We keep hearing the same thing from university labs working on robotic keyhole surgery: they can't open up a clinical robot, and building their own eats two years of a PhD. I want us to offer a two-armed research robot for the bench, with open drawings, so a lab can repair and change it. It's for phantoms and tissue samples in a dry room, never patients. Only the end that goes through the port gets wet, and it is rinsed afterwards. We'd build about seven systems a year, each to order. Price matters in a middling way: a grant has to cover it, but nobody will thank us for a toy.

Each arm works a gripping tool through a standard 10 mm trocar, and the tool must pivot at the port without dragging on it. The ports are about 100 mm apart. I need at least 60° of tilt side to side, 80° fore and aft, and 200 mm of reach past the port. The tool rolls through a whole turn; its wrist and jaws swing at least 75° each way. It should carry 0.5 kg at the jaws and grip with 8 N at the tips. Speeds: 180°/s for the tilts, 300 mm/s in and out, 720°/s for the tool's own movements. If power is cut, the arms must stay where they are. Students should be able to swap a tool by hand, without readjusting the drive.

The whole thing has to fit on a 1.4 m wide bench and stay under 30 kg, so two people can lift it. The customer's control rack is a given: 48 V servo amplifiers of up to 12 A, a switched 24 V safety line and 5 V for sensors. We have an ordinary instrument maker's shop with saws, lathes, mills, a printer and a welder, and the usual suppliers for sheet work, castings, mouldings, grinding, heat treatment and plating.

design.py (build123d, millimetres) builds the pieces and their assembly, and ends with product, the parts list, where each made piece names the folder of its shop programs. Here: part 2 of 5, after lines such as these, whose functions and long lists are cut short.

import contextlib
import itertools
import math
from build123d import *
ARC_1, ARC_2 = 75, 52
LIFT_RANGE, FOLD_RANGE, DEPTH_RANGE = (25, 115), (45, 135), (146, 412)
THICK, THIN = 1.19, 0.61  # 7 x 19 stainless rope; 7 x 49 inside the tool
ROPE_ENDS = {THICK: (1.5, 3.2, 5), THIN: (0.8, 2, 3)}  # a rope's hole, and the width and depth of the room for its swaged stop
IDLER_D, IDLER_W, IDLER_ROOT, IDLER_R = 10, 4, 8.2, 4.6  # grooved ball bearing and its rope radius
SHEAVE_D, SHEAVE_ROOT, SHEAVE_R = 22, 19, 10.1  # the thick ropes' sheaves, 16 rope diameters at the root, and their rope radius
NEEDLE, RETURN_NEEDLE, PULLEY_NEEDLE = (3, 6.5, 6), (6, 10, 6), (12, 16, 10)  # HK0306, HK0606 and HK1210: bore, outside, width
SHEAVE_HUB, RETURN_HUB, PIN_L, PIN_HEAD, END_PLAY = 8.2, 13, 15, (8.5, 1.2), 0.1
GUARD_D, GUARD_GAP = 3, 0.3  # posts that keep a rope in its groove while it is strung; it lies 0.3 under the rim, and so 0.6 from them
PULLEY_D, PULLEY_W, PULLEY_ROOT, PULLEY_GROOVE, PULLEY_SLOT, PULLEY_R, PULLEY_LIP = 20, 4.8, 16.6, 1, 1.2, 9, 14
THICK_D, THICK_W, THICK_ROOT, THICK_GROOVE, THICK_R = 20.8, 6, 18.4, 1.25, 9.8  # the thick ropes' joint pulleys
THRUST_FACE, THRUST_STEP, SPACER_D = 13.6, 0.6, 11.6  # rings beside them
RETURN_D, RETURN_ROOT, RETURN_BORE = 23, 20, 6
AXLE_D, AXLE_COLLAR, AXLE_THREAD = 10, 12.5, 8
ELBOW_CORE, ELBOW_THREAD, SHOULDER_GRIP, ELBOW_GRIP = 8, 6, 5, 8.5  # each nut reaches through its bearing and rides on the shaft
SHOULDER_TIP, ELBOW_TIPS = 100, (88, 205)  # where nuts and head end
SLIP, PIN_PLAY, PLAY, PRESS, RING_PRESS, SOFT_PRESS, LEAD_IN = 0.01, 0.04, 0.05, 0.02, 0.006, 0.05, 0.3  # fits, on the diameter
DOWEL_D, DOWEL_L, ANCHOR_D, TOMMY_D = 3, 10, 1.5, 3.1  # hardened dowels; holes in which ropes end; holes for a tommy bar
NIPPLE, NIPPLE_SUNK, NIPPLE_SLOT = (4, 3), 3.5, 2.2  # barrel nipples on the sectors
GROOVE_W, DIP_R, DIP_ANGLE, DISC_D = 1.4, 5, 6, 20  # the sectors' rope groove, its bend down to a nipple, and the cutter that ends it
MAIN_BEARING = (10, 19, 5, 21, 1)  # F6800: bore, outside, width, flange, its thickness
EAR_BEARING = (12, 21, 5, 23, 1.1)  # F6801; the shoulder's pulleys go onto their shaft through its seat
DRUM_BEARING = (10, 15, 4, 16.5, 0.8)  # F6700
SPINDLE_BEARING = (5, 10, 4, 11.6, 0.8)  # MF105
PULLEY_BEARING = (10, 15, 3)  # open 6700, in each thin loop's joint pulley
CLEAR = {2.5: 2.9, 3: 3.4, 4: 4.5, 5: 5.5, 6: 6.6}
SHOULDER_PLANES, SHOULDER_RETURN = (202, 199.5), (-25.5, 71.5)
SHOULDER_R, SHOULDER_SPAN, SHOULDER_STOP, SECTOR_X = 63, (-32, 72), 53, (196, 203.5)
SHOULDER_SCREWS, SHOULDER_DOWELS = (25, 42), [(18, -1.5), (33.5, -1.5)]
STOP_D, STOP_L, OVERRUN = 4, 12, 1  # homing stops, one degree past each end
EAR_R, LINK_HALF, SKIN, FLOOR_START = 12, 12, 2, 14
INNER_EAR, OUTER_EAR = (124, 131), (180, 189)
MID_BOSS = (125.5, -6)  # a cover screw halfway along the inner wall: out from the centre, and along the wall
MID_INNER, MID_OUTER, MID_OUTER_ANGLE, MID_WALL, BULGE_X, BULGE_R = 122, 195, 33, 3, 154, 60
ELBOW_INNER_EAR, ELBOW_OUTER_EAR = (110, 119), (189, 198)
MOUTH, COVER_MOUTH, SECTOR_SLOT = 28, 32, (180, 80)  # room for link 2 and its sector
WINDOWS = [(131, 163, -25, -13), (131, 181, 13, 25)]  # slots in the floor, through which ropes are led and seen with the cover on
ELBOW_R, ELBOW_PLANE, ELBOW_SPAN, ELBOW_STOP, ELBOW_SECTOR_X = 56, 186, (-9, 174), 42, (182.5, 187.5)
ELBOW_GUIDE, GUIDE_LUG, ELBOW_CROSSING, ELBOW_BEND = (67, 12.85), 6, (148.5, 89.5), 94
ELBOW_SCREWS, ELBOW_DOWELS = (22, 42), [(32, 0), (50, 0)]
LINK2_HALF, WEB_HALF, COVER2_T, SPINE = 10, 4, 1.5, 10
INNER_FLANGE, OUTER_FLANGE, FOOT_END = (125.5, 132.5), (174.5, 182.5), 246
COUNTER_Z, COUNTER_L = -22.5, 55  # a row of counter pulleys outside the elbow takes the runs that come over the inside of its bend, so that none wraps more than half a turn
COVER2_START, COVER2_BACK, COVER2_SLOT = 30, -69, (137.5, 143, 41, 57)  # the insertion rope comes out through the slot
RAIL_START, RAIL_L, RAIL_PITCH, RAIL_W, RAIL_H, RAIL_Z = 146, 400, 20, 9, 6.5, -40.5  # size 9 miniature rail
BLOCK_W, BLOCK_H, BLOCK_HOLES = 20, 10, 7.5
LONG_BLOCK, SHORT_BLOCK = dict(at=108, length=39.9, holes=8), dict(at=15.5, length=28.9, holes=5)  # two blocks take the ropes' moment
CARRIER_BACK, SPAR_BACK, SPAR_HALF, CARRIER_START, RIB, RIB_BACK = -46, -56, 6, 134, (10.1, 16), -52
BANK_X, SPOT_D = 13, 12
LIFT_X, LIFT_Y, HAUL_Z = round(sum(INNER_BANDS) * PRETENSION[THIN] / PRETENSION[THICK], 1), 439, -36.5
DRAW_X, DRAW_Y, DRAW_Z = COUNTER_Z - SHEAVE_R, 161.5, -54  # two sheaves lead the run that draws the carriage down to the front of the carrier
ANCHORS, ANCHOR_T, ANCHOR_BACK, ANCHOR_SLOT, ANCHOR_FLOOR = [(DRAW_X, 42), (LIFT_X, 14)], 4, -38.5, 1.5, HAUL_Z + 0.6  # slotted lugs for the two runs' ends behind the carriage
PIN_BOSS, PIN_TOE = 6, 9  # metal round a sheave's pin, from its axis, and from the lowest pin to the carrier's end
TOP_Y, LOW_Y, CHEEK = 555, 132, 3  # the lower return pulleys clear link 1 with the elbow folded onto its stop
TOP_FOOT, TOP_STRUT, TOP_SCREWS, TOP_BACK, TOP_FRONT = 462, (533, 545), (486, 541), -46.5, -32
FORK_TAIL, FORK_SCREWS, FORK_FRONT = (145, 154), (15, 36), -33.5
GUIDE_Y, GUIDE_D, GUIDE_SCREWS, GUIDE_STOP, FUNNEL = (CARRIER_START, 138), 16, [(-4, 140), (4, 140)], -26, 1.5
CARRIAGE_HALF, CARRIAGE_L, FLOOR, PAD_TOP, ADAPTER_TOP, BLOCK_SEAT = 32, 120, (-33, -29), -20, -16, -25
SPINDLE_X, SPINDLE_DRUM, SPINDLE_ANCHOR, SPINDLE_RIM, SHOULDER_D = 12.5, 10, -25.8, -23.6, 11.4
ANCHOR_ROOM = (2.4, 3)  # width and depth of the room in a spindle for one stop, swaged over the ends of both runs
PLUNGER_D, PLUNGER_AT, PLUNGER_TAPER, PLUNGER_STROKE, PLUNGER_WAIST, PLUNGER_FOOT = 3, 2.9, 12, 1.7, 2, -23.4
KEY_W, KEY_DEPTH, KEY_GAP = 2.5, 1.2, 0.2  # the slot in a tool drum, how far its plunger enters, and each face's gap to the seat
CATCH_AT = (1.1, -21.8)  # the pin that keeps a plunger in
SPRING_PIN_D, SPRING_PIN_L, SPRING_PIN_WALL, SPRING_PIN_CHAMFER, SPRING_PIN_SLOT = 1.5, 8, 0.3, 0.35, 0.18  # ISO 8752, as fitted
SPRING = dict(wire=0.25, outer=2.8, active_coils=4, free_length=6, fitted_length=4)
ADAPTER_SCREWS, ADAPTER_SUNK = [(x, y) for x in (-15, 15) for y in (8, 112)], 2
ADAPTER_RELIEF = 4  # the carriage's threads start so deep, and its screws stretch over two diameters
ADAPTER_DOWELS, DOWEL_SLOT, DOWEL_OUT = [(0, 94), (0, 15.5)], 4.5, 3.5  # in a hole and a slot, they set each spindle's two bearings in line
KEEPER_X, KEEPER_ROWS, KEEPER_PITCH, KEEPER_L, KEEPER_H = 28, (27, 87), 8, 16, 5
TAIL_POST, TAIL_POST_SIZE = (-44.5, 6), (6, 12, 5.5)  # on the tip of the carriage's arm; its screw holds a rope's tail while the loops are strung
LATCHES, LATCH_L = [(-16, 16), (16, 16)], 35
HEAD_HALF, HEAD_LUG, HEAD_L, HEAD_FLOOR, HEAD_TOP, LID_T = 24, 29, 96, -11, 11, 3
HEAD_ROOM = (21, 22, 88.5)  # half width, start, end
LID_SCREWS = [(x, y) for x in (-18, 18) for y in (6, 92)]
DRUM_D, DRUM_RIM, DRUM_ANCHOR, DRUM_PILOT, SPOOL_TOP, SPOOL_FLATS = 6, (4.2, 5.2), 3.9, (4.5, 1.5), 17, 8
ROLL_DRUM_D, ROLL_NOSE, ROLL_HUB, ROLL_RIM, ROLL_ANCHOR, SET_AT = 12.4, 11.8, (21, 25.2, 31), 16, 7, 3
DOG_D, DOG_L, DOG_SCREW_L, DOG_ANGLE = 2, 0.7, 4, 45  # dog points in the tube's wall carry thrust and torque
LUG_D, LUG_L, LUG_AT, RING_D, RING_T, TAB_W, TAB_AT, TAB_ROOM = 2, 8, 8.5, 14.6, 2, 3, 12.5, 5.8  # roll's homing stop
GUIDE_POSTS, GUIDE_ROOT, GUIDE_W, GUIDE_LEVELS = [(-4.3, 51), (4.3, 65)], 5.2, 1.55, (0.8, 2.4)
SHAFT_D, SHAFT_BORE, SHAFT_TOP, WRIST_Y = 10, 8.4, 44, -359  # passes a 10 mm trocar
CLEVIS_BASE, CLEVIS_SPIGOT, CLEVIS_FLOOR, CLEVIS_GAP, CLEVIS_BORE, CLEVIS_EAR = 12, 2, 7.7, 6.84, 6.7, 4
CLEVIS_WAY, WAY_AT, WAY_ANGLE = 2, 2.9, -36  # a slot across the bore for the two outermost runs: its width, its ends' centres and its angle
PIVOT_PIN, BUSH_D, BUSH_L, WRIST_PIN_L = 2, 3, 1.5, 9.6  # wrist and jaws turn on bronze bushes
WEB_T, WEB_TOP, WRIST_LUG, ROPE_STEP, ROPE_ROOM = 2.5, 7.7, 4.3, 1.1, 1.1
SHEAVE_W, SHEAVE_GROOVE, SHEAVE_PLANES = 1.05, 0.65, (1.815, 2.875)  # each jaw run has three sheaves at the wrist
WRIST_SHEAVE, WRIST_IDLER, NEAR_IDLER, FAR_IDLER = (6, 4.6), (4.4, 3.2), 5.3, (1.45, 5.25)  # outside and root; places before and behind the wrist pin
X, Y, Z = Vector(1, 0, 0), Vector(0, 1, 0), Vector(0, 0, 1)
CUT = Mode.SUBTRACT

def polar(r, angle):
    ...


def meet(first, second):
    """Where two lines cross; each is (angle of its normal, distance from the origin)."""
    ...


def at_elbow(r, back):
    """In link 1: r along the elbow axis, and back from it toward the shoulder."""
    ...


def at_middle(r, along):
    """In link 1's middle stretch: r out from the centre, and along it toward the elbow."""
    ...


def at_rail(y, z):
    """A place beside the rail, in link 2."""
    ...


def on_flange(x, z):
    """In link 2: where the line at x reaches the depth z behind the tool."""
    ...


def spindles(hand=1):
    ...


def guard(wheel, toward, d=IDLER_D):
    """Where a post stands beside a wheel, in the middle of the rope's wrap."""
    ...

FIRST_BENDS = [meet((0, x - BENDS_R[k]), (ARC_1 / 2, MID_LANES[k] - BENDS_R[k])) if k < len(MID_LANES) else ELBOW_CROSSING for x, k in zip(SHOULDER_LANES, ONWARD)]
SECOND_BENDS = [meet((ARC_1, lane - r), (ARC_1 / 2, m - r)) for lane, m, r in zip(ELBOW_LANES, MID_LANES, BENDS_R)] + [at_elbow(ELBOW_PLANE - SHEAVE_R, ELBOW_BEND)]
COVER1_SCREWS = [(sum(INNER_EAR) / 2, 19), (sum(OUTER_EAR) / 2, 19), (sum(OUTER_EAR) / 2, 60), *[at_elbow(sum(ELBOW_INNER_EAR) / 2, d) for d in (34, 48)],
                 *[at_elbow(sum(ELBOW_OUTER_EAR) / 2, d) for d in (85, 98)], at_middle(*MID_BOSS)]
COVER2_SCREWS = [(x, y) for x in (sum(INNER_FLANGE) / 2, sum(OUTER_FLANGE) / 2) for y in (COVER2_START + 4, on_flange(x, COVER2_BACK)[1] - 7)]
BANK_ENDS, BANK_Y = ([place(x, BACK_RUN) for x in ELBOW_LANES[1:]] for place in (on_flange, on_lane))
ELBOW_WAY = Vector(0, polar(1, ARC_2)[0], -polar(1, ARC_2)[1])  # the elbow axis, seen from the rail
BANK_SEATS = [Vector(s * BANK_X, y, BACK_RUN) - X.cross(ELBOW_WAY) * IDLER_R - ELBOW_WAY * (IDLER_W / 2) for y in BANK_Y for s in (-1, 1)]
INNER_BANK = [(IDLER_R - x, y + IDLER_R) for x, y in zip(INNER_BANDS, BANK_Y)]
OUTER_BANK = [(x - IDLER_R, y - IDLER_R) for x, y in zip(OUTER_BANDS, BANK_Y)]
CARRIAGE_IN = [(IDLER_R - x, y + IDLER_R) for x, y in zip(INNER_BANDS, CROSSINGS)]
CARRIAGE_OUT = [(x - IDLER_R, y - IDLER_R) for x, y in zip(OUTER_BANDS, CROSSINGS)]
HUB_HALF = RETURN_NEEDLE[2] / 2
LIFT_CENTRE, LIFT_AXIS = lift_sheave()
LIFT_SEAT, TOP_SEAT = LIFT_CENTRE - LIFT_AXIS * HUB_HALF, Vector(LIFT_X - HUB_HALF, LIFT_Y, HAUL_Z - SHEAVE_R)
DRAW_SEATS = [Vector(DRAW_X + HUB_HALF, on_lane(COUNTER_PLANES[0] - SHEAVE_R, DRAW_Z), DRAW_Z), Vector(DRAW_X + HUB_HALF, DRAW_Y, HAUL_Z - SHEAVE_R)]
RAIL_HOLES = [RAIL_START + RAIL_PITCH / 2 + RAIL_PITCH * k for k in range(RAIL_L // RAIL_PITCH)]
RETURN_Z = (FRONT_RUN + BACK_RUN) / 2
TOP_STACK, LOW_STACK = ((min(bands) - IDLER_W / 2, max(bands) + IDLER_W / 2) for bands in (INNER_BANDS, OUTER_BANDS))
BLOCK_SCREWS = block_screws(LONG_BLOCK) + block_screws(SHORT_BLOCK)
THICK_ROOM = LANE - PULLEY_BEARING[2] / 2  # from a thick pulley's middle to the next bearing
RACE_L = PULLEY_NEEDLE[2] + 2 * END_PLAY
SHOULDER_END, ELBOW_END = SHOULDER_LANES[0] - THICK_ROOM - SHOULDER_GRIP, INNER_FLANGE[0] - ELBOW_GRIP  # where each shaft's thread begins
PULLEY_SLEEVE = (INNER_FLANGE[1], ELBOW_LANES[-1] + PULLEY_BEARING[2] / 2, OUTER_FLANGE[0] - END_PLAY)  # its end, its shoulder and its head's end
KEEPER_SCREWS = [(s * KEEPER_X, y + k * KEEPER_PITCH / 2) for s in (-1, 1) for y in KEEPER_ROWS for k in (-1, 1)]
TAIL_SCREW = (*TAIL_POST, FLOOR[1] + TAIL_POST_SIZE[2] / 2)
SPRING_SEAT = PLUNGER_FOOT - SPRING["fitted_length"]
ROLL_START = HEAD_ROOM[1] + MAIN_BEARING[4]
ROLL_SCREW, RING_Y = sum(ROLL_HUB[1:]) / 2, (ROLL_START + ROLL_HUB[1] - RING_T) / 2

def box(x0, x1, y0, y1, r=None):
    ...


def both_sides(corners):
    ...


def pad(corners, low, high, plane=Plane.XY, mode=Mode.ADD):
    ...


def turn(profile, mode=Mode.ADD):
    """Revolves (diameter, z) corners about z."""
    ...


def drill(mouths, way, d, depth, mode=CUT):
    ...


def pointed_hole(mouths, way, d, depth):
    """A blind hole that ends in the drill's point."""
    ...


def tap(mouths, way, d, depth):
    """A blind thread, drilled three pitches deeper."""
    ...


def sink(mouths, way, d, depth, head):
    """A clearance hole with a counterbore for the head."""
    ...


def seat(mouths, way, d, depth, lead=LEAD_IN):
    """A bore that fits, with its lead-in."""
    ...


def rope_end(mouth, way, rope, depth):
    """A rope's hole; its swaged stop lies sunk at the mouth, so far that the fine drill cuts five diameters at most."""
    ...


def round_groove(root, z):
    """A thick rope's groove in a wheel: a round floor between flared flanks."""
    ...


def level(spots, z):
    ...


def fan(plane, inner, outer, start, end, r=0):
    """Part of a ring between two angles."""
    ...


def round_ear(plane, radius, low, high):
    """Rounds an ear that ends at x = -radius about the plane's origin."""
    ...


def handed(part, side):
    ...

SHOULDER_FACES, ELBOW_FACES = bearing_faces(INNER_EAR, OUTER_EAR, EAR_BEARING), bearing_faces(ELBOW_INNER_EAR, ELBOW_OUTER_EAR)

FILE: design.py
def spigot_nut(bore, thread, bearing, grip, face, end):
    """From the end of the shaft's plain part; its spigot is the journal of the bearing whose face it meets."""
    d, rim = bearing[0] - SLIP, bearing[0] + 2.5
    with BuildPart() as nut:
        turn([(0, grip), (d - 0.5, grip), (d, grip - 0.5), (d, face), (rim, face), (rim, face - 1.5), (AXLE_COLLAR, face - 1.5), (AXLE_COLLAR, end + 0.5), (AXLE_COLLAR - 1, end), (0, end)])
        drill([(0, 0, grip)], -Z, bore, grip + 1)
        tap([(0, 0, -1)], -Z, thread, 12)
        drill([(0, -AXLE_COLLAR, end + 3.5)], Y, TOMMY_D, 2 * AXLE_COLLAR)
    return nut.part


def make_shaft_nut():
    return spigot_nut(AXLE_D, AXLE_THREAD, EAR_BEARING, SHOULDER_GRIP, SHOULDER_FACES[0] - SHOULDER_END, SHOULDER_TIP - SHOULDER_END)


def make_elbow_nut():
    return spigot_nut(ELBOW_CORE, ELBOW_THREAD, MAIN_BEARING, ELBOW_GRIP, ELBOW_FACES[0] - ELBOW_END, ELBOW_TIPS[0] - ELBOW_END)


def make_pulley_sleeve():
    """The elbow's pulleys are pressed against its head, and go into link 2 as one cartridge; head and thrust ring keep the end pulleys 1 mm and more from the flanges."""
    d, bore, (_, shoulder, length) = PULLEY_BEARING[0] + RING_PRESS, ELBOW_CORE + PRESS, (x - PULLEY_SLEEVE[0] for x in PULLEY_SLEEVE)
    with BuildPart() as sleeve:
        turn([(bore + 0.6, 0), (d - 0.6, 0), (d, 0.3), (d, shoulder), (SPACER_D, shoulder), (SPACER_D, length - 0.3), (SPACER_D - 0.6, length), (bore + 0.6, length), (bore, length - 0.3), (bore, 0.3)])
    return sleeve.part


def make_joint_pulley():
    half, (_, bore, width) = PULLEY_W / 2, PULLEY_BEARING
    rim = [(PULLEY_D, -half)]
    for middle in (-PULLEY_GROOVE, PULLEY_GROOVE):
        low, high = middle - PULLEY_SLOT / 2, middle + PULLEY_SLOT / 2
        rim += [(PULLEY_D, low), (PULLEY_ROOT, low), (PULLEY_ROOT, high), (PULLEY_D, high)]
    with BuildPart() as pulley:
        turn([(bore - SLIP, -width / 2), (PULLEY_LIP, -width / 2), (PULLEY_LIP, -half), *rim, (PULLEY_D, half), (bore + 0.6, half), (bore - SLIP, half - 0.3)])
    return pulley.part


def needle_wheel(needle, hub, d, root, width, grooves, middle):
    """A thick rope's wheel round its needle cup, from z = 0 at the cup's end; middle is the middle of its rim."""
    (_, cup, length), low, high = needle, middle - width / 2, middle + width / 2
    with BuildPart() as wheel:
        turn([(cup - SLIP, 0), *[(hub, 0), (hub, low)] * (low > 0), (d, low), (d, high), (hub, high), (hub, length), (cup + 0.6, length), (cup - SLIP, length - 0.3)])
        for off in grooves:
            round_groove(root, middle + off)
    return wheel.part


def make_thick_joint_pulley():
    """Both runs of a thick loop press on it with up to 890 N; its needles bear 6 kN."""
    return needle_wheel(PULLEY_NEEDLE, THICK_ROOT, THICK_D, THICK_ROOT, THICK_W, (-THICK_GROOVE, THICK_GROOVE), PULLEY_NEEDLE[2] / 2)


def make_pulley_race():
    """The hardened inner race of a thick joint pulley, clamped between two thrust rings."""
    d, bore = PULLEY_NEEDLE[0], AXLE_D + PRESS
    with BuildPart() as race:
        turn([(bore, 0), (d, 0), (d, RACE_L - 0.3), (d - 0.4, RACE_L), (bore + 0.4, RACE_L), (bore, RACE_L - 0.2)])
    return race.part


def make_thrust_ring():
    """Its step bears on the next inner ring, and its face guides the needle cup."""
    bore, high = AXLE_D + PLAY, THICK_ROOM - RACE_L / 2
    with BuildPart() as thrust:
        turn([(bore, 0), (SPACER_D, 0), (SPACER_D, THRUST_STEP), (THRUST_FACE, THRUST_STEP), (THRUST_FACE, high), (bore, high)])
    return thrust.part


def stop_slot(plane, radius, start, end):
    more = OVERRUN + math.degrees(STOP_D / 2 / radius)
    return fan(plane, radius - STOP_D / 2 - 0.3, radius + STOP_D / 2 + 0.3, start - more, end + more, 2.1)


def rope_dip(radius):
    """Seen along the sector's axis, outward and toward the wrap: a nipple's centre, the centre of the bend before it, and the normal of the rope between them."""
    nipple, bend = Vector(radius - NIPPLE_SUNK, 0), Vector(polar(radius - DIP_R, DIP_ANGLE))
    off = nipple - bend
    return nipple, bend, Vector(polar(1, math.degrees(math.atan2(off.Y, off.X) + math.acos(DIP_R / off.length))))


def anchor_plane(x, angle, way):
    """Across a sector at an anchor: its x points outward, its y toward the wrap."""
    return Plane((x, 0, 0), x_dir=(0, *polar(1, angle)), z_dir=X * way)


def rope_rim(radius, span, low, high, anchors):
    """Rope grooves round a sector. Each dips to a keyhole: the barrel nipple goes in from the side with its rope upright, and can't leave once the rope lies in the groove."""
    (nipple, bend, out), root = rope_dip(radius), DIP_R - 0.6
    for x in {x for x, _, _ in anchors}:
        extrude(fan(Plane.YZ.offset(x - GROOVE_W / 2), radius - 0.6, radius + 2, span[0] - 1, span[1] + 1), GROOVE_W, dir=X, mode=CUT)
    for x, angle, way in anchors:
        floor, plane = nipple - out * 0.6, anchor_plane(x, angle, way)
        with BuildSketch(plane) as dip:
            Polygon(*[(p.X, p.Y) for p in (floor, floor + out * DIP_R * 2, bend.normalized() * (radius + 2), bend, bend + out * root)], align=None)
            with Locations(bend):
                Circle(root, mode=CUT)
            with Locations(floor + out * DISC_D / 2):
                Circle(DISC_D / 2)
        extrude(dip.sketch, GROOVE_W / 2, both=True, mode=CUT)
        pad(box(nipple.X, radius + 2, -NIPPLE_SLOT / 2, NIPPLE_SLOT / 2), low, high, anchor_plane(0, angle, 1), CUT)
        drill([(low, *polar(nipple.X, angle))], X, NIPPLE[0] + 0.1, high - low)


# Each anchor's plane, its angle, and the way that its rope wraps
SHOULDER_ANCHORS = [(SHOULDER_PLANES[0], SHOULDER_SPAN[0] + 4, 1), (SHOULDER_PLANES[1], SHOULDER_SPAN[1] - 4, -1)]
ELBOW_ANCHORS = [(ELBOW_PLANE, 9, 1), (ELBOW_PLANE, ELBOW_SPAN[1] - 4.5, -1)]


def make_shoulder_sector(side="right"):
    low, high = SECTOR_X
    with BuildPart() as sector:
        extrude(fan(Plane.YZ.offset(low), 13, SHOULDER_R + 0.4, *SHOULDER_SPAN), high - low, dir=X)
        pad(box(SHOULDER_DOWELS[0][0] - 4, SHOULDER_SCREWS[1] + 6, -6, 6, 4), OUTER_EAR[1], low, Plane.YZ)  # seat on the link
        extrude(fan(Plane.YZ.offset(low), 21, 46, 22, 62, 3.5), high - low, dir=X, mode=CUT)
        extrude(stop_slot(Plane.YZ.offset(low), SHOULDER_STOP, 90 - LIFT_RANGE[1], 90 - LIFT_RANGE[0]), high - low, dir=X, mode=CUT)
        rope_rim(SHOULDER_R, SHOULDER_SPAN, low, high, SHOULDER_ANCHORS)
        sink([(high, y, 0) for y in SHOULDER_SCREWS], -X, 4, high - OUTER_EAR[1], 5.5)
        drill([(high, *p) for p in SHOULDER_DOWELS], -X, DOWEL_D + PRESS, high - OUTER_EAR[1])
    return handed(sector.part, side)


def make_elbow_sector(side="right"):
    low, high = ELBOW_SECTOR_X
    with BuildPart() as sector:
        extrude(fan(Plane.YZ.offset(low), 12, ELBOW_R + 0.4, *ELBOW_SPAN), high - low, dir=X)
        pad(box(16, 50, -8, 4, 2), low, high, Plane.YZ)
        for start in (28, 100):
            extrude(fan(Plane.YZ.offset(low), 19, 35, start, start + 54, 3.5), high - low, dir=X, mode=CUT)
        extrude(stop_slot(Plane.YZ.offset(low), ELBOW_STOP, *FOLD_RANGE), high - low, dir=X, mode=CUT)
        rope_rim(ELBOW_R, ELBOW_SPAN, low, high, ELBOW_ANCHORS)
        sink([(high, y, 0) for y in ELBOW_SCREWS], -X, 3, high - low, 3.2)
        drill([(high, *p) for p in ELBOW_DOWELS], -X, DOWEL_D + PRESS, high - low)
    return handed(sector.part, side)


def link1_outline(tip):
    """The link seen from its cover; tip is where the ears end, from their axes."""
    mid, outer = (ARC_1 / 2, MID_INNER), (MID_OUTER_ANGLE, MID_OUTER)
    shoulder = [(INNER_EAR[0], tip), (INNER_EAR[1], tip), (INNER_EAR[1], FLOOR_START), (OUTER_EAR[0], FLOOR_START), (OUTER_EAR[0], tip), (OUTER_EAR[1], tip)]
    elbow = [at_elbow(ELBOW_OUTER_EAR[1], tip), at_elbow(ELBOW_OUTER_EAR[0], tip), at_elbow(ELBOW_OUTER_EAR[0], SECTOR_SLOT[1]), at_elbow(*SECTOR_SLOT), at_elbow(SECTOR_SLOT[0], MOUTH + 2),
             at_elbow(SECTOR_SLOT[0] - 2, MOUTH), at_elbow(ELBOW_INNER_EAR[1], MOUTH), at_elbow(ELBOW_INNER_EAR[1], tip), at_elbow(ELBOW_INNER_EAR[0], tip)]
    if tip > 0:
        mouth = [at_elbow(SECTOR_SLOT[0], COVER_MOUTH), at_elbow(ELBOW_INNER_EAR[1], COVER_MOUTH), elbow[6], at_elbow(ELBOW_INNER_EAR[0], MOUTH)]
        shoulder, elbow = [shoulder[0], shoulder[-1]], [at_elbow(ELBOW_OUTER_EAR[1], SECTOR_SLOT[1]), elbow[3], *mouth]
    else:
        shoulder[2:4], elbow[2:4], elbow[6] = [(*p, 3.2) for p in shoulder[2:4]], [(*p, 3.2) for p in elbow[2:4]], (*elbow[6], 3.2)
    return [*shoulder, (*meet((0, OUTER_EAR[1]), outer), 6), (*meet((0, BULGE_X), outer), BULGE_R), (*meet((0, BULGE_X), (ARC_1, ELBOW_OUTER_EAR[1])), 6), *elbow,
            (*meet((ARC_1, ELBOW_INNER_EAR[0]), mid), 8), (*meet((0, INNER_EAR[0]), mid), 8)]


def make_link_1(side="right"):
    inside, mid, outer = LINK_HALF - SKIN, (ARC_1 / 2, MID_INNER + MID_WALL), (MID_OUTER_ANGLE, MID_OUTER - MID_WALL)
    elbow = Plane((0, 0, 0), x_dir=(*polar(1, ARC_1 - 90), 0), z_dir=(*polar(1, ARC_1), 0))
    boss = [(*at_middle(r, MID_BOSS[1] + along), 4) for r, along in ((mid[1], 8), (MID_BOSS[0] + 3.5, 3), (MID_BOSS[0] + 3.5, -3), (mid[1], -8))]
    with BuildPart() as link:
        pad(link1_outline(-EAR_R), -LINK_HALF, inside)
        for ear in (INNER_EAR, OUTER_EAR):
            pad(box(-EAR_R, EAR_R - 0.5, -EAR_R, EAR_R), *ear, Plane.YZ)
        for ear in (ELBOW_INNER_EAR, ELBOW_OUTER_EAR):
            pad(box(-EAR_R, EAR_R, -EAR_R, EAR_R), *ear, elbow)
        back, high = ELBOW_GUIDE
        pad(box(back - GUIDE_LUG, back + GUIDE_LUG, -high - GUIDE_LUG, high + GUIDE_LUG), *ELBOW_OUTER_EAR, elbow)  # lugs for the sheaves that lead the elbow's runs to its sector
        round_ear(Plane.YZ, EAR_R, INNER_EAR[0] - 1, OUTER_EAR[1] + 1)
        round_ear(elbow, EAR_R, ELBOW_INNER_EAR[0] - 1, ELBOW_OUTER_EAR[1] + 1)
        pad([(INNER_EAR[1], 0), (OUTER_EAR[0], 0), (*meet((0, OUTER_EAR[0]), outer), 6), (*meet((0, BULGE_X - MID_WALL), outer), BULGE_R + MID_WALL), (*meet((0, BULGE_X - MID_WALL), (ARC_1, ELBOW_OUTER_EAR[0])), 6),
             at_elbow(ELBOW_OUTER_EAR[0], 0), at_elbow(ELBOW_INNER_EAR[1], 0), (*meet((ARC_1, ELBOW_INNER_EAR[1]), mid), 4), *boss, (*meet((0, INNER_EAR[1]), mid), 4)], -inside, inside, mode=CUT)  # rope way
        for window in WINDOWS:
            pad(box(*window, 4), -LINK_HALF, -inside, Plane.XY.rotated((0, 0, ARC_1 / 2)), CUT)
        pad(box(SECTOR_SLOT[0] - PIN_L - 3, SECTOR_SLOT[0] + 4, -back - 5, 5 - back, 3.2), -LINK_HALF, -inside, Plane.XY.rotated((0, 0, ARC_1)), CUT)  # the way in for the lower sheave's pin
        for plane, (a, b), (c, d), first in ((Plane.YZ, INNER_EAR, OUTER_EAR, EAR_BEARING), (elbow, ELBOW_INNER_EAR, ELBOW_OUTER_EAR, MAIN_BEARING)):  # bearing seats, bored in line
            seat([plane.z_dir * a], plane.z_dir, first[1] - SLIP, b - a)
            seat([plane.z_dir * d], -plane.z_dir, MAIN_BEARING[1] - SLIP, d - c)
        drill(level(FIRST_BENDS + SECOND_BENDS, -inside), -Z, DOWEL_D - PRESS, SKIN)
        tap(level(COVER1_SCREWS, inside), -Z, 2.5, 5.5)
        drill([(OUTER_EAR[1], y, 0) for y in SHOULDER_SCREWS], -X, 4, OUTER_EAR[1] - OUTER_EAR[0])
        drill([(OUTER_EAR[1], *p) for p in SHOULDER_DOWELS], -X, DOWEL_D - PRESS, OUTER_EAR[1] - OUTER_EAR[0])
        wall = ELBOW_OUTER_EAR[1] - ELBOW_OUTER_EAR[0]
        drill([(*at_elbow(ELBOW_OUTER_EAR[0], ELBOW_GUIDE[0]), z) for z in (-ELBOW_GUIDE[1], ELBOW_GUIDE[1])], elbow.z_dir, RETURN_BORE - PRESS, wall)
        drill([(*at_elbow(ELBOW_OUTER_EAR[0], ELBOW_STOP), 0)], elbow.z_dir, STOP_D - PRESS, wall)
    return handed(link.part, side)


def make_link_1_cover():
    with BuildPart() as cover:
        pad(link1_outline(FLOOR_START), -SKIN / 2, SKIN / 2)
        drill(level(FIRST_BENDS + SECOND_BENDS, SKIN), -Z, 3.05, 2 * SKIN)  # the idler pins stand in two slanted groups of six
        drill(level(COVER1_SCREWS, SKIN), -Z, CLEAR[2.5], 2 * SKIN)
    return cover.part


def make_idler_pin():
    """The needles of a return sheave run on it; z = 0 is under its head."""
    (head, high), d = PIN_HEAD, RETURN_NEEDLE[0]
    with BuildPart() as pin:
        turn([(0, -PIN_L), (d - 0.6, -PIN_L), (d, 0.5 - PIN_L), (d, 0), (head, 0), (head, high), (0, high)])
    return pin.part


def make_rope_sheave():
    """For the gentle bends in link 1, on the idlers' dowels. Its groove lies over the middle of its needles."""
    return needle_wheel(NEEDLE, SHEAVE_HUB, SHEAVE_D, SHEAVE_ROOT, IDLER_W, (0,), NEEDLE[2] / 2)


def make_return_sheave():
    """For every other bend of a thick rope: up to 890 N, over the middle of needles that bear 1.2 kN."""
    return needle_wheel(RETURN_NEEDLE, RETURN_HUB, SHEAVE_D, SHEAVE_ROOT, IDLER_W, (0,), HUB_HALF)


def make_link_2(side="right"):
    (a, b), (c, d), spine = INNER_FLANGE, OUTER_FLANGE, CARRIER_BACK - SPINE
    with BuildPart() as link:
        pad([(a, -LINK2_HALF), (b, -LINK2_HALF), (*on_flange(b, spine), 4), (*on_flange(c, spine), 4), (c, -LINK2_HALF), (d, -LINK2_HALF), (*on_flange(d, spine - 6), 6), (*at_rail(FOOT_END, spine), 3),
             at_rail(FOOT_END, CARRIER_BACK), on_flange(a, CARRIER_BACK)], -LINK2_HALF, LINK2_HALF)
        for low in (-LINK2_HALF, WEB_HALF):  # rope ways on both sides of the spine
            pad(box(b, c, 0, FOOT_END), low, low + LINK2_HALF - WEB_HALF, mode=CUT)
        round_ear(Plane.YZ, LINK2_HALF, a - 1, d + 1)
        for low, high in (INNER_FLANGE, OUTER_FLANGE):  # lobes for the counter pulleys' axle
            pad(box(-LINK2_HALF, LINK2_HALF, COUNTER_Z, 0), low, high, Plane.YZ)
            drill([(low, 0, COUNTER_Z)], X, 2 * LINK2_HALF, high - low, Mode.ADD)
        seat([(d, 0, 0)], -X, ELBOW_CORE, d - a)
        seat([(d, 0, COUNTER_Z)], -X, RETURN_BORE - PRESS, d - a)
        for s in (-1, 1):
            tap(level(COVER2_SCREWS, s * LINK2_HALF), -s * Z, 2.5, 6)
        drill([(d, y, 0) for y in ELBOW_SCREWS], -X, 3, d - c)
        drill([(d, *p) for p in ELBOW_DOWELS], -X, DOWEL_D - PRESS, d - c + 2)
        tap([(*at_rail(y, CARRIER_BACK), 0) for y in RAIL_HOLES if y < FOOT_END], (*polar(1, ARC_2 - 90), 0), 3, 6.5)
    return handed(link.part, side)


def make_link_2_cover():
    a, d = INNER_FLANGE[0], OUTER_FLANGE[1]
    with BuildPart() as cover:
        pad([(a, COVER2_START, 2), (d, COVER2_START, 2), (*on_flange(d, COVER2_BACK), 2), (*on_flange(a, COVER2_BACK), 2)], -COVER2_T / 2, COVER2_T / 2)
        pad(box(*COVER2_SLOT, 2), -COVER2_T, COVER2_T, mode=CUT)
        drill(level(COVER2_SCREWS, COVER2_T), -Z, CLEAR[2.5], 2 * COVER2_T)
    return cover.part

# ================================================================ rail
def make_rail_carrier(side="right"):
    """The spar behind the rail, with a wing of idlers on each side and the insertion rope's four sheaves."""
    top, wide, pin = RAIL_START + RAIL_L, RIB[1], RETURN_BORE - PRESS
    (lug, first, _), wing, reach = DRAW_SEATS[0], DRAW_Y + SHEAVE_D / 2 + 1, TOP_SEAT.X
    toe = first - PIN_TOE
    with BuildPart() as carrier:
        pad([(lug, toe), (-RIB[0], toe), (-RIB[0], CARRIER_START, 2.1), (8, CARRIER_START), (11, FORK_TAIL[0], 3), (41, FORK_TAIL[0], 3), (41, FORK_TAIL[1] + 1, 3), (30.5, 159, 4), (48, 219, 3),
             (wide, 226, 4), (12, FOOT_END + 2, 3), (SPAR_HALF, FOOT_END + 4, 3.2), (SPAR_HALF, top), (-SPAR_HALF, top), (-SPAR_HALF, FOOT_END + 4, 3.2), (-12, FOOT_END + 2, 3), (-wide, 226, 3.2), (-27, 227, 4), (-46, wing, 2.5), (lug, wing, 2.1)], CARRIER_BACK, RAIL_Z)
        pad([(SPAR_HALF, FOOT_END + 0.5), (SPAR_HALF, LIFT_Y - 24, 6), (reach, LIFT_Y - PIN_BOSS), (reach, LIFT_Y + PIN_BOSS), (SPAR_HALF, LIFT_Y + PIN_BOSS, 3.2), (SPAR_HALF, top), (-SPAR_HALF, top), (-SPAR_HALF, FOOT_END + 0.5)],
            SPAR_BACK, RAIL_Z)  # its outrigger lies behind the carriage
        pad([(RIB[0], LIFT_SEAT.Y), (LIFT_X - 2, LIFT_SEAT.Y), (LIFT_X - 2, LIFT_SEAT.Y + PIN_BOSS), (RIB[1], LIFT_SEAT.Y + PIN_BOSS, 3.2), (RIB[1], BANK_Y[-1] + 5), (RIB[0], BANK_Y[-1] + 5)], RIB_BACK, CARRIER_BACK)
        pad([(lug, toe), (-RIB[0], toe), (-RIB[0], BANK_Y[-1] + 5), (-RIB[1], BANK_Y[-1] + 5), (-RIB[1], DRAW_Y + PIN_BOSS, 3.2), (lug, DRAW_Y + PIN_BOSS)], RIB_BACK, CARRIER_BACK)
        pad(box(lug, -RIB[0], toe, first + PIN_BOSS), DRAW_Z - PIN_BOSS, RIB_BACK)
        pad(box(lug, -RIB[0], first + PIN_BOSS, DRAW_Y + PIN_BOSS), math.floor(DRAW_SEATS[1].Z - PIN_BOSS), RIB_BACK)
        pad(box(RIB[0], LIFT_X - 2, LIFT_SEAT.Y - PIN_BOSS, LIFT_SEAT.Y + PIN_BOSS), round(LIFT_SEAT.Z - 5), CARRIER_BACK)
        pad([(-wide - 1, wing + 1, 2.1), (-29.5, wing + 1, 2.1), (-wide - 1, 224, 2.1)], CARRIER_BACK, RAIL_Z, mode=CUT)
        for (x, y), (far, high) in zip(OUTER_BANK, OUTER_BANK[1:]):  # between the rungs
            pad([(wide + 1, y + 4, 2.1), (x - 3.5, y + 4, 2.1), (far - 4, high + 1, 2.1), (wide + 1, high + 1, 2.1)], CARRIER_BACK, RAIL_Z, mode=CUT)
        drill(BANK_SEATS, ELBOW_WAY, SPOT_D, 16)  # seats for the idlers that turn the ropes out of link 2
        tap(BANK_SEATS, -ELBOW_WAY, 3, 5.5)
        drill([LIFT_SEAT], LIFT_AXIS, SHEAVE_D + 2, 16)
        drill([LIFT_SEAT], -LIFT_AXIS, pin, 16)
        pointed_hole(DRAW_SEATS, X, pin, PIN_L - 2 * HUB_HALF + 2)
        pointed_hole([TOP_SEAT], -X, pin, PIN_L - 2 * HUB_HALF + 2)
        drill(level([guard(p, 225) for p in INNER_BANK] + [guard(p, 45) for p in OUTER_BANK], CARRIER_BACK), -Z, GUARD_D, IDLER_W, Mode.ADD)
        drill(level(INNER_BANK + OUTER_BANK + [(x, sum(FORK_TAIL) / 2) for x in FORK_SCREWS], RAIL_Z), -Z, 3, RAIL_Z - CARRIER_BACK)
        drill(level([(0, y) for y in RAIL_HOLES if y < FOOT_END] + GUIDE_SCREWS, RAIL_Z), -Z, CLEAR[3], RAIL_Z - CARRIER_BACK)
        drill([(0, y, RAIL_Z) for y in RAIL_HOLES if y > FOOT_END], -Z, 3, RAIL_Z - SPAR_BACK)
        drill([(SPAR_HALF, y, (RAIL_Z + TOP_BACK) / 2) for y in TOP_SCREWS], -X, CLEAR[3], 2 * SPAR_HALF)
    return handed(carrier.part, side)


def clevis(near, far, root, mouth, tip):
    """A fork round the stack of return pulleys, from its root to the cheeks' tips."""
    out = math.copysign(CHEEK, far)
    return [(near - out, root, 1), (far + out, root, 2), (far + out, tip, 1), (far, tip), (far, mouth, 1.6), (near, mouth, 1.6), (near, tip), (near - out, tip, 1)]


def make_top_bracket(side="right"):
    near, far, root = -TOP_STACK[0], -TOP_STACK[1], DEPTH_RANGE[1] + CARRIAGE_L
    with BuildPart() as bracket:
        pad([(-SPAR_HALF, TOP_FOOT), (-SPAR_HALF, TOP_STRUT[1]), (near + 1, TOP_STRUT[1]), (near + 1, root + 4), (-37, root + 4), (-SPAR_HALF - 1.5, TOP_FOOT)], TOP_BACK, RAIL_Z)
        pad([(-SPAR_HALF - 2, TOP_SCREWS[0] + 5, 2.1), (-SPAR_HALF - 2, TOP_STRUT[0] + 3, 2.1), (near + 4, TOP_STRUT[0] + 3, 2.1), (near + 4, root - 1), (-30, root - 1, 2.1), (-13, TOP_SCREWS[0] + 5, 2.1)], TOP_BACK, RAIL_Z, mode=CUT)
        pad(clevis(near, far, root, TOP_Y - RETURN_D / 2 - 2, TOP_Y + 5), TOP_BACK, TOP_FRONT)
        drill([(near + CHEEK, TOP_Y, RETURN_Z)], -X, 4.1, near - far + 2 * CHEEK)
        tap([(-SPAR_HALF, y, (RAIL_Z + TOP_BACK) / 2) for y in TOP_SCREWS], -X, 3, 7.5)
    return handed(bracket.part, side)


def make_lower_fork(side="right"):
    (near, far), (low, high) = LOW_STACK, FORK_TAIL
    with BuildPart() as fork:
        pad(clevis(near, far, high, low, LOW_Y - 5), RAIL_Z, FORK_FRONT)
        pad(box(BLOCK_W / 2 + 0.7, near, low, high), RAIL_Z, FORK_FRONT)
        for x in (near - CHEEK, far):
            pad(box(x, x + CHEEK, LOW_Y - 4, LOW_Y + 6), RAIL_Z - 1.5, RAIL_Z)
        drill([(near - CHEEK, LOW_Y, RETURN_Z)], X, 4.1, far - near + 2 * CHEEK)
        sink([(x, (low + high) / 2, FORK_FRONT) for x in FORK_SCREWS], -Z, 3, FORK_FRONT - RAIL_Z, 3.5)
    return handed(fork.part, side)


def make_shaft_guide():
    """Steadies the tool below the rail; its post is the carriage's lower stop."""
    half = GUIDE_D / 2
    with BuildPart() as guide:
        pad(both_sides([(half, RAIL_Z), (half, GUIDE_STOP), (4, GUIDE_STOP + 5, 4), (4, -5)]), -GUIDE_Y[1], -GUIDE_Y[0], Plane.XZ)
        drill([(0, GUIDE_Y[0], 0)], Y, GUIDE_D, GUIDE_Y[1] - GUIDE_Y[0], Mode.ADD)
        pad(box(-half, half, RAIL_Z, GUIDE_STOP), -RAIL_START, -GUIDE_Y[1], Plane.XZ)
        seat([(0, GUIDE_Y[1], 0)], -Y, SHAFT_D + 0.5, GUIDE_Y[1] - GUIDE_Y[0], FUNNEL)
        tap(level(GUIDE_SCREWS, RAIL_Z), Z, 3, 7.5)
    return guide.part


# ================================================================ carriage and tool
def make_carriage(side="right"):
    half, (back, front), room = CARRIAGE_HALF - 1, FLOOR, BLOCK_W / 2 + 0.3
    with BuildPart() as carriage:
        pad([(-half + 6, 0, 6), (half, 0, 8), (half + 2, 24, 4), (46, 68, 3), (46.5, 77, 2), (half + 2, 80, 4), (half, CARRIAGE_L, 2), (-half, CARRIAGE_L, 2), (-half, 74, 4),
             (-41, 38, 4), (-48, 22, 3), (-48, 6, 2), (-half, 6, 3.2)], back, front)
        pad([(-39, 15, 2.1), (-31, 15, 2.1), (-31, 29, 2.1), (-35, 29, 2.1)], back, front, mode=CUT)
        pad(box(-20, 20, 0, 25, 3), front, PAD_TOP)
        pad(box(-20, 20, ADAPTER_DOWELS[0][1] - 1.5 * DOWEL_D, CARRIAGE_L, 3), front, PAD_TOP)
        drill(level([guard(p, 225) for p in CARRIAGE_IN] + [guard(p, 45) for p in CARRIAGE_OUT], front), Z, GUARD_D, IDLER_W, Mode.ADD)
        (x, y), (wide, long, high) = TAIL_POST, TAIL_POST_SIZE
        pad(box(x - wide / 2, x + wide / 2, y, y + long, 1), front, front + high)
        tap([TAIL_SCREW], Y, 2.5, 9)
        for x, y in ANCHORS:  # each run is laid in from behind with its stop swaged on; its pretension keeps it there
            pad(box(x - 2.5, x + 2.5, y, y + ANCHOR_T, 1), ANCHOR_BACK, back)
            pad(box(x - ANCHOR_SLOT / 2, x + ANCHOR_SLOT / 2, y, y + ANCHOR_T), ANCHOR_BACK, ANCHOR_FLOOR, mode=CUT)
        for block, s, end in ((LONG_BLOCK, -1, CARRIAGE_L), (SHORT_BLOCK, 1, 0)):
            pad(both_sides([(room, end), (room, block["at"] + s * (block["length"] / 2 + 1.8), 2.1)]), back, RAIL_Z + BLOCK_H, mode=CUT)
        sink(level(BLOCK_SCREWS, PAD_TOP), -Z, 3, PAD_TOP - back, PAD_TOP - BLOCK_SEAT)
        seat(level(spindles(1 if side == "right" else -1), front), -Z, SPINDLE_BEARING[1] - SLIP, front - back)  # the same tool fits both arms
        drill(level(CARRIAGE_IN + CARRIAGE_OUT, front), -Z, 3, front - back)
        drill(level(ADAPTER_SCREWS, PAD_TOP), -Z, 3, PAD_TOP - back)
        drill(level(ADAPTER_SCREWS, PAD_TOP), -Z, CLEAR[3], ADAPTER_RELIEF)
        drill(level(ADAPTER_DOWELS, PAD_TOP), -Z, DOWEL_D - PRESS, PAD_TOP - back)
        drill(level(LATCHES, PAD_TOP), -Z, CLEAR[3], 2)  # room for the latch screws' tips
    return handed(carriage.part, side)


def make_tool_adapter():
    with BuildPart() as adapter:
        pad(both_sides([(CARRIAGE_HALF, 0, 10), (CARRIAGE_HALF, 100, 20), (CARRIAGE_HALF - 1, CARRIAGE_L, 3)]), PAD_TOP, ADAPTER_TOP)
        seat(level(spindles(), PAD_TOP), Z, DRUM_BEARING[1] - SLIP, ADAPTER_TOP - PAD_TOP)
        sink(level(ADAPTER_SCREWS, ADAPTER_TOP), -Z, 3, ADAPTER_TOP - PAD_TOP, ADAPTER_SUNK)
        drill(level(ADAPTER_DOWELS[:1], PAD_TOP), Z, DOWEL_D + PRESS, ADAPTER_TOP - PAD_TOP)
        with BuildSketch(Plane.XY.offset(PAD_TOP)):
            with Locations(ADAPTER_DOWELS[1]):
                SlotOverall(DOWEL_SLOT, DOWEL_D + PIN_PLAY, rotation=90)
        extrude(amount=ADAPTER_TOP - PAD_TOP, mode=CUT)
        seat(level(GUIDE_POSTS, ADAPTER_TOP), -Z, DOWEL_D + PLAY, ADAPTER_TOP - PAD_TOP)
        drill(level(KEEPER_SCREWS, PAD_TOP), Z, 2.5, ADAPTER_TOP - PAD_TOP)
        drill(level(LATCHES, PAD_TOP), Z, 3, ADAPTER_TOP - PAD_TOP)
    return adapter.part


def make_tool_keeper():
    """The tool head is laid between four of them, with a lug between each pair: the chamfer leads it both ways, until its dowels enter the adapter. The screw holes let it be set against the head."""
    with BuildPart() as keeper:
        pad(box(HEAD_HALF + PLAY, CARRIAGE_HALF, -KEEPER_L / 2, KEEPER_L / 2, 2.5), 0, KEEPER_H)
        chamfer(keeper.edges().group_by(Axis.Z)[-1], FUNNEL)
        drill([(KEEPER_X, s * KEEPER_PITCH / 2, 0) for s in (-1, 1)], Z, CLEAR[2.5], KEEPER_H)
    return keeper.part


def make_spindle():
    """Carries one sprung plunger off its centre, so that a tool drum couples in one position only."""
    (d, _, width, _, flange), journal = SPINDLE_BEARING, DRUM_BEARING[0] - SLIP
    low, high, top = FLOOR[1] + flange, PAD_TOP - DRUM_BEARING[4], ADAPTER_TOP - KEY_GAP
    with BuildPart() as spindle:
        turn([(0, low - width), (d - 0.6, low - width), (d + RING_PRESS, low - width + 0.3), (d + RING_PRESS, low), (6.4, low), (6.4, low + 0.3), (SPINDLE_DRUM, low + 0.3), (SPINDLE_DRUM, SPINDLE_RIM),
              (SHOULDER_D, SPINDLE_RIM), (SHOULDER_D, high), (journal, high), (journal, top - 0.2), (journal - 0.4, top), (0, top)])
        drill([(0, PLUNGER_AT, top)], -Z, PLUNGER_D, top - PLUNGER_FOOT + PLUNGER_STROKE + 0.5)
        drill([(0, PLUNGER_AT, top)], -Z, PLUNGER_D - 0.1, top - SPRING_SEAT)
        drill([(-SHOULDER_D, *CATCH_AT)], X, SPRING_PIN_D, 2 * SHOULDER_D)
        drill([(-SPINDLE_DRUM, 0, SPINDLE_ANCHOR)], X, ANCHOR_D, 2 * SPINDLE_DRUM)  # both runs go through it side by side
        pointed_hole([(-SPINDLE_DRUM / 2, 0, SPINDLE_ANCHOR)], X, *ANCHOR_ROOM)  # their stop lies sunk on its floor
    return spindle.part


def make_plunger():
    """A tool that is laid on pushes it back; when its spindle turns, it drops into the drum's slot, and its taper seats on both edges without play."""
    d, face, slope = PLUNGER_D - 0.03, ADAPTER_TOP + KEY_GAP, 2 * math.tan(math.radians(PLUNGER_TAPER))
    reach = math.sqrt((SPRING_PIN_D / 2) ** 2 - (PLUNGER_AT - CATCH_AT[0] - d / 2) ** 2)
    low, high = CATCH_AT[1] - reach - 0.3, CATCH_AT[1] + reach + PLUNGER_STROKE
    with BuildPart() as plunger:
        turn([(0, PLUNGER_FOOT), (d, PLUNGER_FOOT), (d, low), (PLUNGER_WAIST, low), (PLUNGER_WAIST, high), (d, high), (d, face - (d - KEY_W) / slope), (KEY_W - slope * KEY_DEPTH, face + KEY_DEPTH), (0, face + KEY_DEPTH)])
    return plunger.part


def make_plunger_spring():
    return make_sleeve(SPRING["outer"] - 2 * SPRING["wire"], SPRING["outer"], SPRING["fitted_length"])


def head_outline():
    return both_sides([(HEAD_HALF, 0, 7), (HEAD_HALF, HEAD_L, 4)])


def make_tool_head():
    (half, start, end), near, far = HEAD_ROOM, KEEPER_ROWS[0] + KEEPER_L / 2 + PLAY, KEEPER_ROWS[1] - KEEPER_L / 2 - PLAY
    lug = [(HEAD_HALF, near, 2.1), (HEAD_LUG, near, 1), (HEAD_LUG, far, 1), (HEAD_HALF, far, 2.1)]
    with BuildPart() as head:
        pad(head_outline(), HEAD_FLOOR, HEAD_TOP)
        pad(both_sides([head_outline()[0], *lug, head_outline()[1]]), ADAPTER_TOP, HEAD_FLOOR)
        pad(box(-half, half, start, end, 4), HEAD_FLOOR, HEAD_TOP, mode=CUT)
        pad(box(-TAB_ROOM, TAB_ROOM, start, RING_Y + RING_T + 2, 1.1), ADAPTER_TOP, HEAD_FLOOR, mode=CUT)  # its ends stop the ring's tab
        seat(level(spindles(), HEAD_FLOOR), -Z, DRUM_BEARING[1] - SOFT_PRESS, HEAD_FLOOR - ADAPTER_TOP)
        drill(level(GUIDE_POSTS, ADAPTER_TOP), Z, DOWEL_D - SOFT_PRESS, HEAD_FLOOR - ADAPTER_TOP)
        seat([(0, 0, 0)], Y, MAIN_BEARING[1] - SOFT_PRESS, start)  # collar and roll drum shut the flanged bearings in
        tap(level(LID_SCREWS, HEAD_TOP), -Z, 2.5, 7)
        drill(level(LATCHES, ADAPTER_TOP), Z, CLEAR[3], HEAD_TOP - ADAPTER_TOP)
    return head.part


def make_tool_lid():
    with BuildPart() as lid:
        pad(head_outline(), 0, LID_T)
        seat(level(spindles(), 0), Z, DRUM_BEARING[1] - SLIP, LID_T)
        drill(level(GUIDE_POSTS, 0), Z, DOWEL_D + PLAY, LID_T)
        drill(level(LID_SCREWS, 0), Z, CLEAR[2.5], LID_T)
        drill(level(LATCHES, 0), Z, CLEAR[3], LID_T)
    return lid.part


def drum_half(end):
    """Corners of a tool drum's half, from the seam outward: rope drum, the rim that holds the rope's end, shoulder and journal."""
    d, shoulder = DRUM_BEARING[0] - SLIP, HEAD_TOP - DRUM_BEARING[4]
    rim = [(DRUM_D, DRUM_RIM[0]), (d, DRUM_RIM[0]), (d, DRUM_RIM[1]), (DRUM_D, DRUM_RIM[1])]
    return [(DRUM_D, 0), *rim, (DRUM_D, shoulder - 1), (SHOULDER_D, shoulder - 1), (SHOULDER_D, shoulder), (d, shoulder), (d, end - 0.3), (d - 0.6, end), (0, end)]


def make_tool_drum():
    """The lower half of a split drum: it carries one run, and the slot for the plunger."""
    face = ADAPTER_TOP + KEY_GAP
    with BuildPart() as drum:
        turn([(0, 0), *[(d, -z) for d, z in drum_half(-face)]])
        drill([(0, 0, 0)], -Z, DRUM_PILOT[0], DRUM_PILOT[1] + 0.3)
        tap([(0, 0, 0)], -Z, 3, 9)
        pad([(-KEY_W / 2, SHOULDER_D), (-KEY_W / 2, 0.6, 1.1), (KEY_W / 2, 0.6, 1.1), (KEY_W / 2, SHOULDER_D)], face, face + KEY_DEPTH + 0.4, mode=CUT)
        drill([(0, DRUM_ANCHOR, -DRUM_RIM[0])], -Z, ROPE_ENDS[THIN][0], DRUM_RIM[1] - DRUM_RIM[0])  # the run's swaged stop lies behind it
    return drum.part


def make_tool_spool():
    """The upper half, with the other run. A spanner on its flats sets and resets the loop's tension from outside; the screw then clamps it on the drum."""
    pilot = DRUM_PILOT[0] - PRESS
    with BuildPart() as spool:
        turn([(0, -DRUM_PILOT[1]), (pilot, -DRUM_PILOT[1]), (pilot, 0), *drum_half(SPOOL_TOP)])
        drill([(0, 0, SPOOL_TOP)], -Z, 3.2, SPOOL_TOP + DRUM_PILOT[1])
        for s in (-1, 1):
            pad(box(s * SPOOL_FLATS / 2, s * SHOULDER_D, -SHOULDER_D, SHOULDER_D), HEAD_TOP + LID_T + 0.5, SPOOL_TOP, mode=CUT)
        drill([(0, DRUM_ANCHOR, DRUM_RIM[0])], Z, ROPE_ENDS[THIN][0], DRUM_RIM[1] - DRUM_RIM[0])
    return spool.part


def sheave(bore, d, root, width, groove):
    half = [(bore, width / 2), (d, width / 2), (d, groove / 2), (root, groove / 2)]
    with BuildPart() as wheel:
        turn(half + [(x, -z) for x, z in half[::-1]])
    return wheel.part


def make_guide_roller():
    """One for each run, loose on its dowel."""
    return sheave(DOWEL_D + PIN_PLAY, GUIDE_ROOT + 1.6, GUIDE_ROOT, GUIDE_W, 0.8)


def make_wrist_sheave():
    return sheave(PIVOT_PIN + PIN_PLAY, *WRIST_SHEAVE, SHEAVE_W, SHEAVE_GROOVE)


def make_wrist_idler():
    return sheave(PIVOT_PIN + PIN_PLAY, *WRIST_IDLER, SHEAVE_W, SHEAVE_GROOVE)


def make_wrist_stud():
    """Pressed into the link's web, from z = 0 in the web's middle; it carries two idlers."""
    d, head = PIVOT_PIN, CLEVIS_GAP / 2 + 0.03
    with BuildPart() as stud:
        turn([(0, 0.05 - WEB_T / 2), (d - 0.4, 0.05 - WEB_T / 2), (d, 0.25 - WEB_T / 2), (d, head), (d + 0.6, head), (d + 0.6, head + 0.4), (0, head + 0.4)])
    return stud.part


def make_roll_drum():
    (hub, start, end), bore = ROLL_HUB, SHAFT_D + PLAY
    with BuildPart() as drum:
        turn([(bore, ROLL_START), (ROLL_NOSE, ROLL_START), (ROLL_NOSE, start), (hub, start), (hub, end), (ROLL_DRUM_D, end), (ROLL_DRUM_D, SHAFT_TOP - 1), (ROLL_RIM, SHAFT_TOP - 1), (ROLL_RIM, SHAFT_TOP), (bore, SHAFT_TOP)])
        drill([(0, 0, ROLL_SCREW)], Vector(polar(1, DOG_ANGLE - 90)), 3, hub)
        drill([(0, -LUG_AT, start)], Z, LUG_D - PRESS, end - start)
        rope_end((0, ROLL_ANCHOR, start), Z, THIN, end - start)  # each run's swaged ball lies behind its hole
        drill([(0, -ROLL_ANCHOR, SHAFT_TOP)], -Z, ROPE_ENDS[THIN][0], 1)
    return drum.part


def make_stop_ring():
    """Rides on the roll drum's nose. Its tab swings 20 degrees each way in the head's slot, and the drum's lug 163 degrees each way to the tab: roll meets a stop 3 degrees past each end of a whole turn."""
    with BuildPart() as stop:
        with BuildSketch():
            Circle(RING_D / 2)
            SlotCenterPoint((0, TAB_AT / 2), (0, TAB_AT), TAB_W)
            Circle((ROLL_NOSE + PLAY) / 2, mode=CUT)
        extrude(amount=RING_T)
    return stop.part


def make_shaft_collar():
    with BuildPart() as collar:
        turn([(SHAFT_D + PLAY, 0), (AXLE_COLLAR, 0), (AXLE_COLLAR, -0.5), (16, -0.5), (16, -5.5), (15, -6), (SHAFT_D + 0.6, -6), (SHAFT_D + PLAY, -5.7)])
        drill([(0, -SHAFT_D, -SET_AT)], Y, 3, 2 * SHAFT_D)
    return collar.part


def make_tool_shaft():
    with BuildPart() as shaft:
        turn([(SHAFT_BORE, WRIST_Y + CLEVIS_BASE), (SHAFT_D - SLIP, WRIST_Y + CLEVIS_BASE), (SHAFT_D - SLIP, SHAFT_TOP), (SHAFT_BORE, SHAFT_TOP)])
        drill([(0, -SHAFT_D, -MAIN_BEARING[4] - SET_AT)], Y, DOG_D + PRESS, 2 * SHAFT_D)
        drill([(0, 0, ROLL_SCREW)], Vector(polar(1, DOG_ANGLE - 90)), DOG_D + PRESS, SHAFT_D)
    return shaft.part


def make_clevis():
    """From the wrist pin, z toward the jaws."""
    end, spigot = -CLEVIS_BASE - CLEVIS_SPIGOT, SHAFT_BORE - 0.1
    with BuildPart() as part:
        turn([(CLEVIS_BORE, end), (spigot, end), (spigot, -CLEVIS_BASE), (SHAFT_D, -CLEVIS_BASE), (SHAFT_D, CLEVIS_EAR), (CLEVIS_BORE, CLEVIS_EAR)])
        for half, top in ((WAY_AT, -CLEVIS_FLOOR), (SHAFT_D / 2, -CLEVIS_BASE)):  # it parts the spigot, and so leaves no thin skin
            with BuildSketch(Plane.XY.offset(end)):
                SlotCenterToCenter(2 * half, CLEVIS_WAY, rotation=WAY_ANGLE)
            extrude(amount=top - end, mode=CUT)
        pad(box(-CLEVIS_GAP / 2, CLEVIS_GAP / 2, -SHAFT_D, SHAFT_D), -CLEVIS_FLOOR, CLEVIS_EAR, mode=CUT)
        round_ear(Plane((0, 0, 0), x_dir=-Z, z_dir=X), CLEVIS_EAR, -SHAFT_D, SHAFT_D)
        drill([(-SHAFT_D, 0, z) for z in (0, -NEAR_IDLER)], X, PIVOT_PIN - PRESS, 2 * SHAFT_D)
    return part.part
